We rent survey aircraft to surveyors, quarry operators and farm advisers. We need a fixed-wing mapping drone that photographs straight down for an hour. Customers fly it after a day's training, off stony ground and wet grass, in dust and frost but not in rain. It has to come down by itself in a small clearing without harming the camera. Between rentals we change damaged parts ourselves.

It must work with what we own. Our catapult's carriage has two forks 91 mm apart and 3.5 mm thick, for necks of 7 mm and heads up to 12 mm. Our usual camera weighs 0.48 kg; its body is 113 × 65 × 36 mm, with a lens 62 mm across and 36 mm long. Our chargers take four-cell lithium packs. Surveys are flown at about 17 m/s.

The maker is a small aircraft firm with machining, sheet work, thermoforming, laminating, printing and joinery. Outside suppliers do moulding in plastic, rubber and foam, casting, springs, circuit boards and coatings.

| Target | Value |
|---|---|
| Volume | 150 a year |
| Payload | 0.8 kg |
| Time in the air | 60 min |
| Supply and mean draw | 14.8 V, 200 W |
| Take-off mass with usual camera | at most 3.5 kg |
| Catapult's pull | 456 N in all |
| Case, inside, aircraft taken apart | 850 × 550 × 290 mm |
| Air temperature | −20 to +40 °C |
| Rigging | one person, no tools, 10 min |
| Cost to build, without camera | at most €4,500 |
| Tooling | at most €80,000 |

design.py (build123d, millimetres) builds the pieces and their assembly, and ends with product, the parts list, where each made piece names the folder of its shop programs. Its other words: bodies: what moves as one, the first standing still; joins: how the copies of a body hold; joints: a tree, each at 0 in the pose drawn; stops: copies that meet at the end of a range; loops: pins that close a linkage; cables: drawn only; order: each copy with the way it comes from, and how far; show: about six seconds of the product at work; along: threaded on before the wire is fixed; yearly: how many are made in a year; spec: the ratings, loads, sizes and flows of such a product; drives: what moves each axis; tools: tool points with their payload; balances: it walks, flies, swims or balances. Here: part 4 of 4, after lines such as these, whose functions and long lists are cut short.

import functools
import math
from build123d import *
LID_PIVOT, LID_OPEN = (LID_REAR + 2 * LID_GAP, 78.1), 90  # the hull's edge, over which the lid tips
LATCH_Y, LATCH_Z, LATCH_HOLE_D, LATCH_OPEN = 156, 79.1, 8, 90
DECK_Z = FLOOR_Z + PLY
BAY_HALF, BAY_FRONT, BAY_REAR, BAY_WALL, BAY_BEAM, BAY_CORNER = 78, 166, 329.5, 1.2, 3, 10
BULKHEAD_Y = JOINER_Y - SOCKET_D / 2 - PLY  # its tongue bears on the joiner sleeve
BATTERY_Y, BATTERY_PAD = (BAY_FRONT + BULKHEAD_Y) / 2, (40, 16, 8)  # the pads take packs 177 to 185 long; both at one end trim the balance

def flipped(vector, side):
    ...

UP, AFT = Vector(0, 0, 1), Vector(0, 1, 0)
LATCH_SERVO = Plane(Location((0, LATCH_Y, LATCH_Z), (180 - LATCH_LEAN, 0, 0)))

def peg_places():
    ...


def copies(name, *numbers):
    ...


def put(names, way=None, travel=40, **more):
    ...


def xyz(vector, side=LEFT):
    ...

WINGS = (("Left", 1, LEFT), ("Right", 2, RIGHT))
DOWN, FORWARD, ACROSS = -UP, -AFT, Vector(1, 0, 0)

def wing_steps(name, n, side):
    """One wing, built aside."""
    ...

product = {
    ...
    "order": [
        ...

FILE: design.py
        {"group": "antenna", "steps": [put("Antenna stand-1"), put("Ground plane-1", UP), put("Survey antenna-1", UP)]},
        put("@antenna", UP, 60),
        put(copies("Battery pad", 1, 2), UP),
        put("Battery-1", UP, 60),
        put("Backup pack-1", UP, 60),
        put(copies("Battery strap", 1, 2), in_place="tied"),
        put("Parachute-1", DOWN, 60),
        # the bridle's ring and eye go on the release pin, which its servo draws back for them, at each packing
        {"group": "lid", "steps": [put("Parachute lid-1"), put("Lid frame-1", -LATCH_SERVO.z_dir)]},
        put("@lid", turn={"at": [0, *LID_PIVOT], "axis": xyz(ACROSS), "angle": 30}, path=[[0, -12, -8], [0, 0, -40]]),
        put("Latch arm-1", LATCH_SERVO.z_dir),
        put("Arm screw, thread lock-3", LATCH_SERVO.z_dir),
        put("Wing joiner-1", ACROSS, 560),
        *(step for name, n, side in WINGS for step in (
            {"group": f"{name} wing", "steps": wing_steps(name, n, side)},
            put(f"Root plug-{n}", flipped(ACROSS, side), 15),  # on its slack lead, before the wing is pushed home
            put(f"@{name} wing", flipped(ACROSS, side), 280),
            {"group": f"{name} fin", "steps": [put(f"Fin spar-{n}"), put(f"Fin-{n}", in_place="poured")]},
            put(f"@{name} fin", AFT, 70))),
        put("Camera-1", UP, 80),
        put(copies("Camera strap", 1, 2), in_place="tied"),
        put([*copies("Supply plug", 1, 2), *copies("Elevon supply plug", 1, 2), *copies("Pulse plug", *range(1, 6)), "Camera plug-1", "Modem plug-1", "Receiver plug-1", "Backup plug-1"], UP),
        put("Power plug-1", FORWARD, 10),
        put("Power plug-2", AFT, 10),
        {"group": "cover", "steps": [put("Top cover-1"), put("Crush pad-1", DOWN), *(put(f"Cord peg-{n}", -place.z_dir, 10) for n, place in enumerate(peg_places(), 1))]},
        put("@cover", path=[[0, -10, 1], [0, 0, 80]]),
        put(["Nose cord-1", "Left cord-1", "Right cord-1"], in_place="tied"),
        {"group": "hub", "steps": [put("Propeller hub-1"), put("Drive pin-1", AFT)]},
        put("@hub", AFT),
        put("Hub screw, thread lock-1", UP, 10),
        put("Hub screw, thread lock-2", DOWN, 10),
        {"group": "propeller", "steps": [put("Yoke-1"), put(copies("Propeller blade", 1, 2), AFT), put("Pivot screw-1", UP), put("Pivot screw-2", DOWN), put("Pivot nut-1", DOWN), put("Pivot nut-2", UP)]},
        put("@propeller", AFT),
        put("Spinner washer-1", AFT),
        put("Spinner nut-1", AFT),
    ],
    "show": [
        {"move": {"propeller": 720, "left servo": -35, "right servo": -35}, "seconds": 1, "steady": True},
        {"move": {"propeller": 1800, "left servo": 38, "right servo": -38}, "seconds": 1.2, "steady": True},
        {"move": {"propeller": 2880, "left servo": -38, "right servo": 38}, "seconds": 1.2, "steady": True},
        {"move": {"propeller": 3240, "left servo": 0, "right servo": 0}, "seconds": 0.7},
        {"move": {"first blade": 85, "second blade": 85, "latch": LATCH_OPEN}, "seconds": 0.7},
        {"move": {"lid": LID_OPEN - 2}, "seconds": 0.8},
        {"move": {"release servo": 95}, "seconds": 0.5},
    ],

    "spec": {
        "grams": 3170, "size": [1380, None, 214], "volts": 14.8, "watts": 200, "run_hours": 1, "rpm": 11000, "use": "outdoor", "celsius": [-20, 40],
        # the catapult's throw and the opening shock of the canopy: 14.7 g on 3.17 kg, and 15 g on the battery's 1.2 kg, each for a fraction of a second
        "loads": [*({"on": stud, "newtons": 228, "way": xyz(FORWARD)} for stud in copies("Catapult stud", 1, 2)), {"on": "Release pin-1", "newtons": 456, "way": xyz(AFT)},
                  {"on": "Bay frame-1", "newtons": 177, "way": xyz(FORWARD), "at": [0, BAY_FRONT, DECK_Z + BATTERY_PAD[1] / 2]},
                  {"on": "Bulkhead-1", "newtons": 177, "way": xyz(AFT), "at": [0, BULKHEAD_Y, DECK_Z + BATTERY_PAD[1] / 2]}],
    },
}
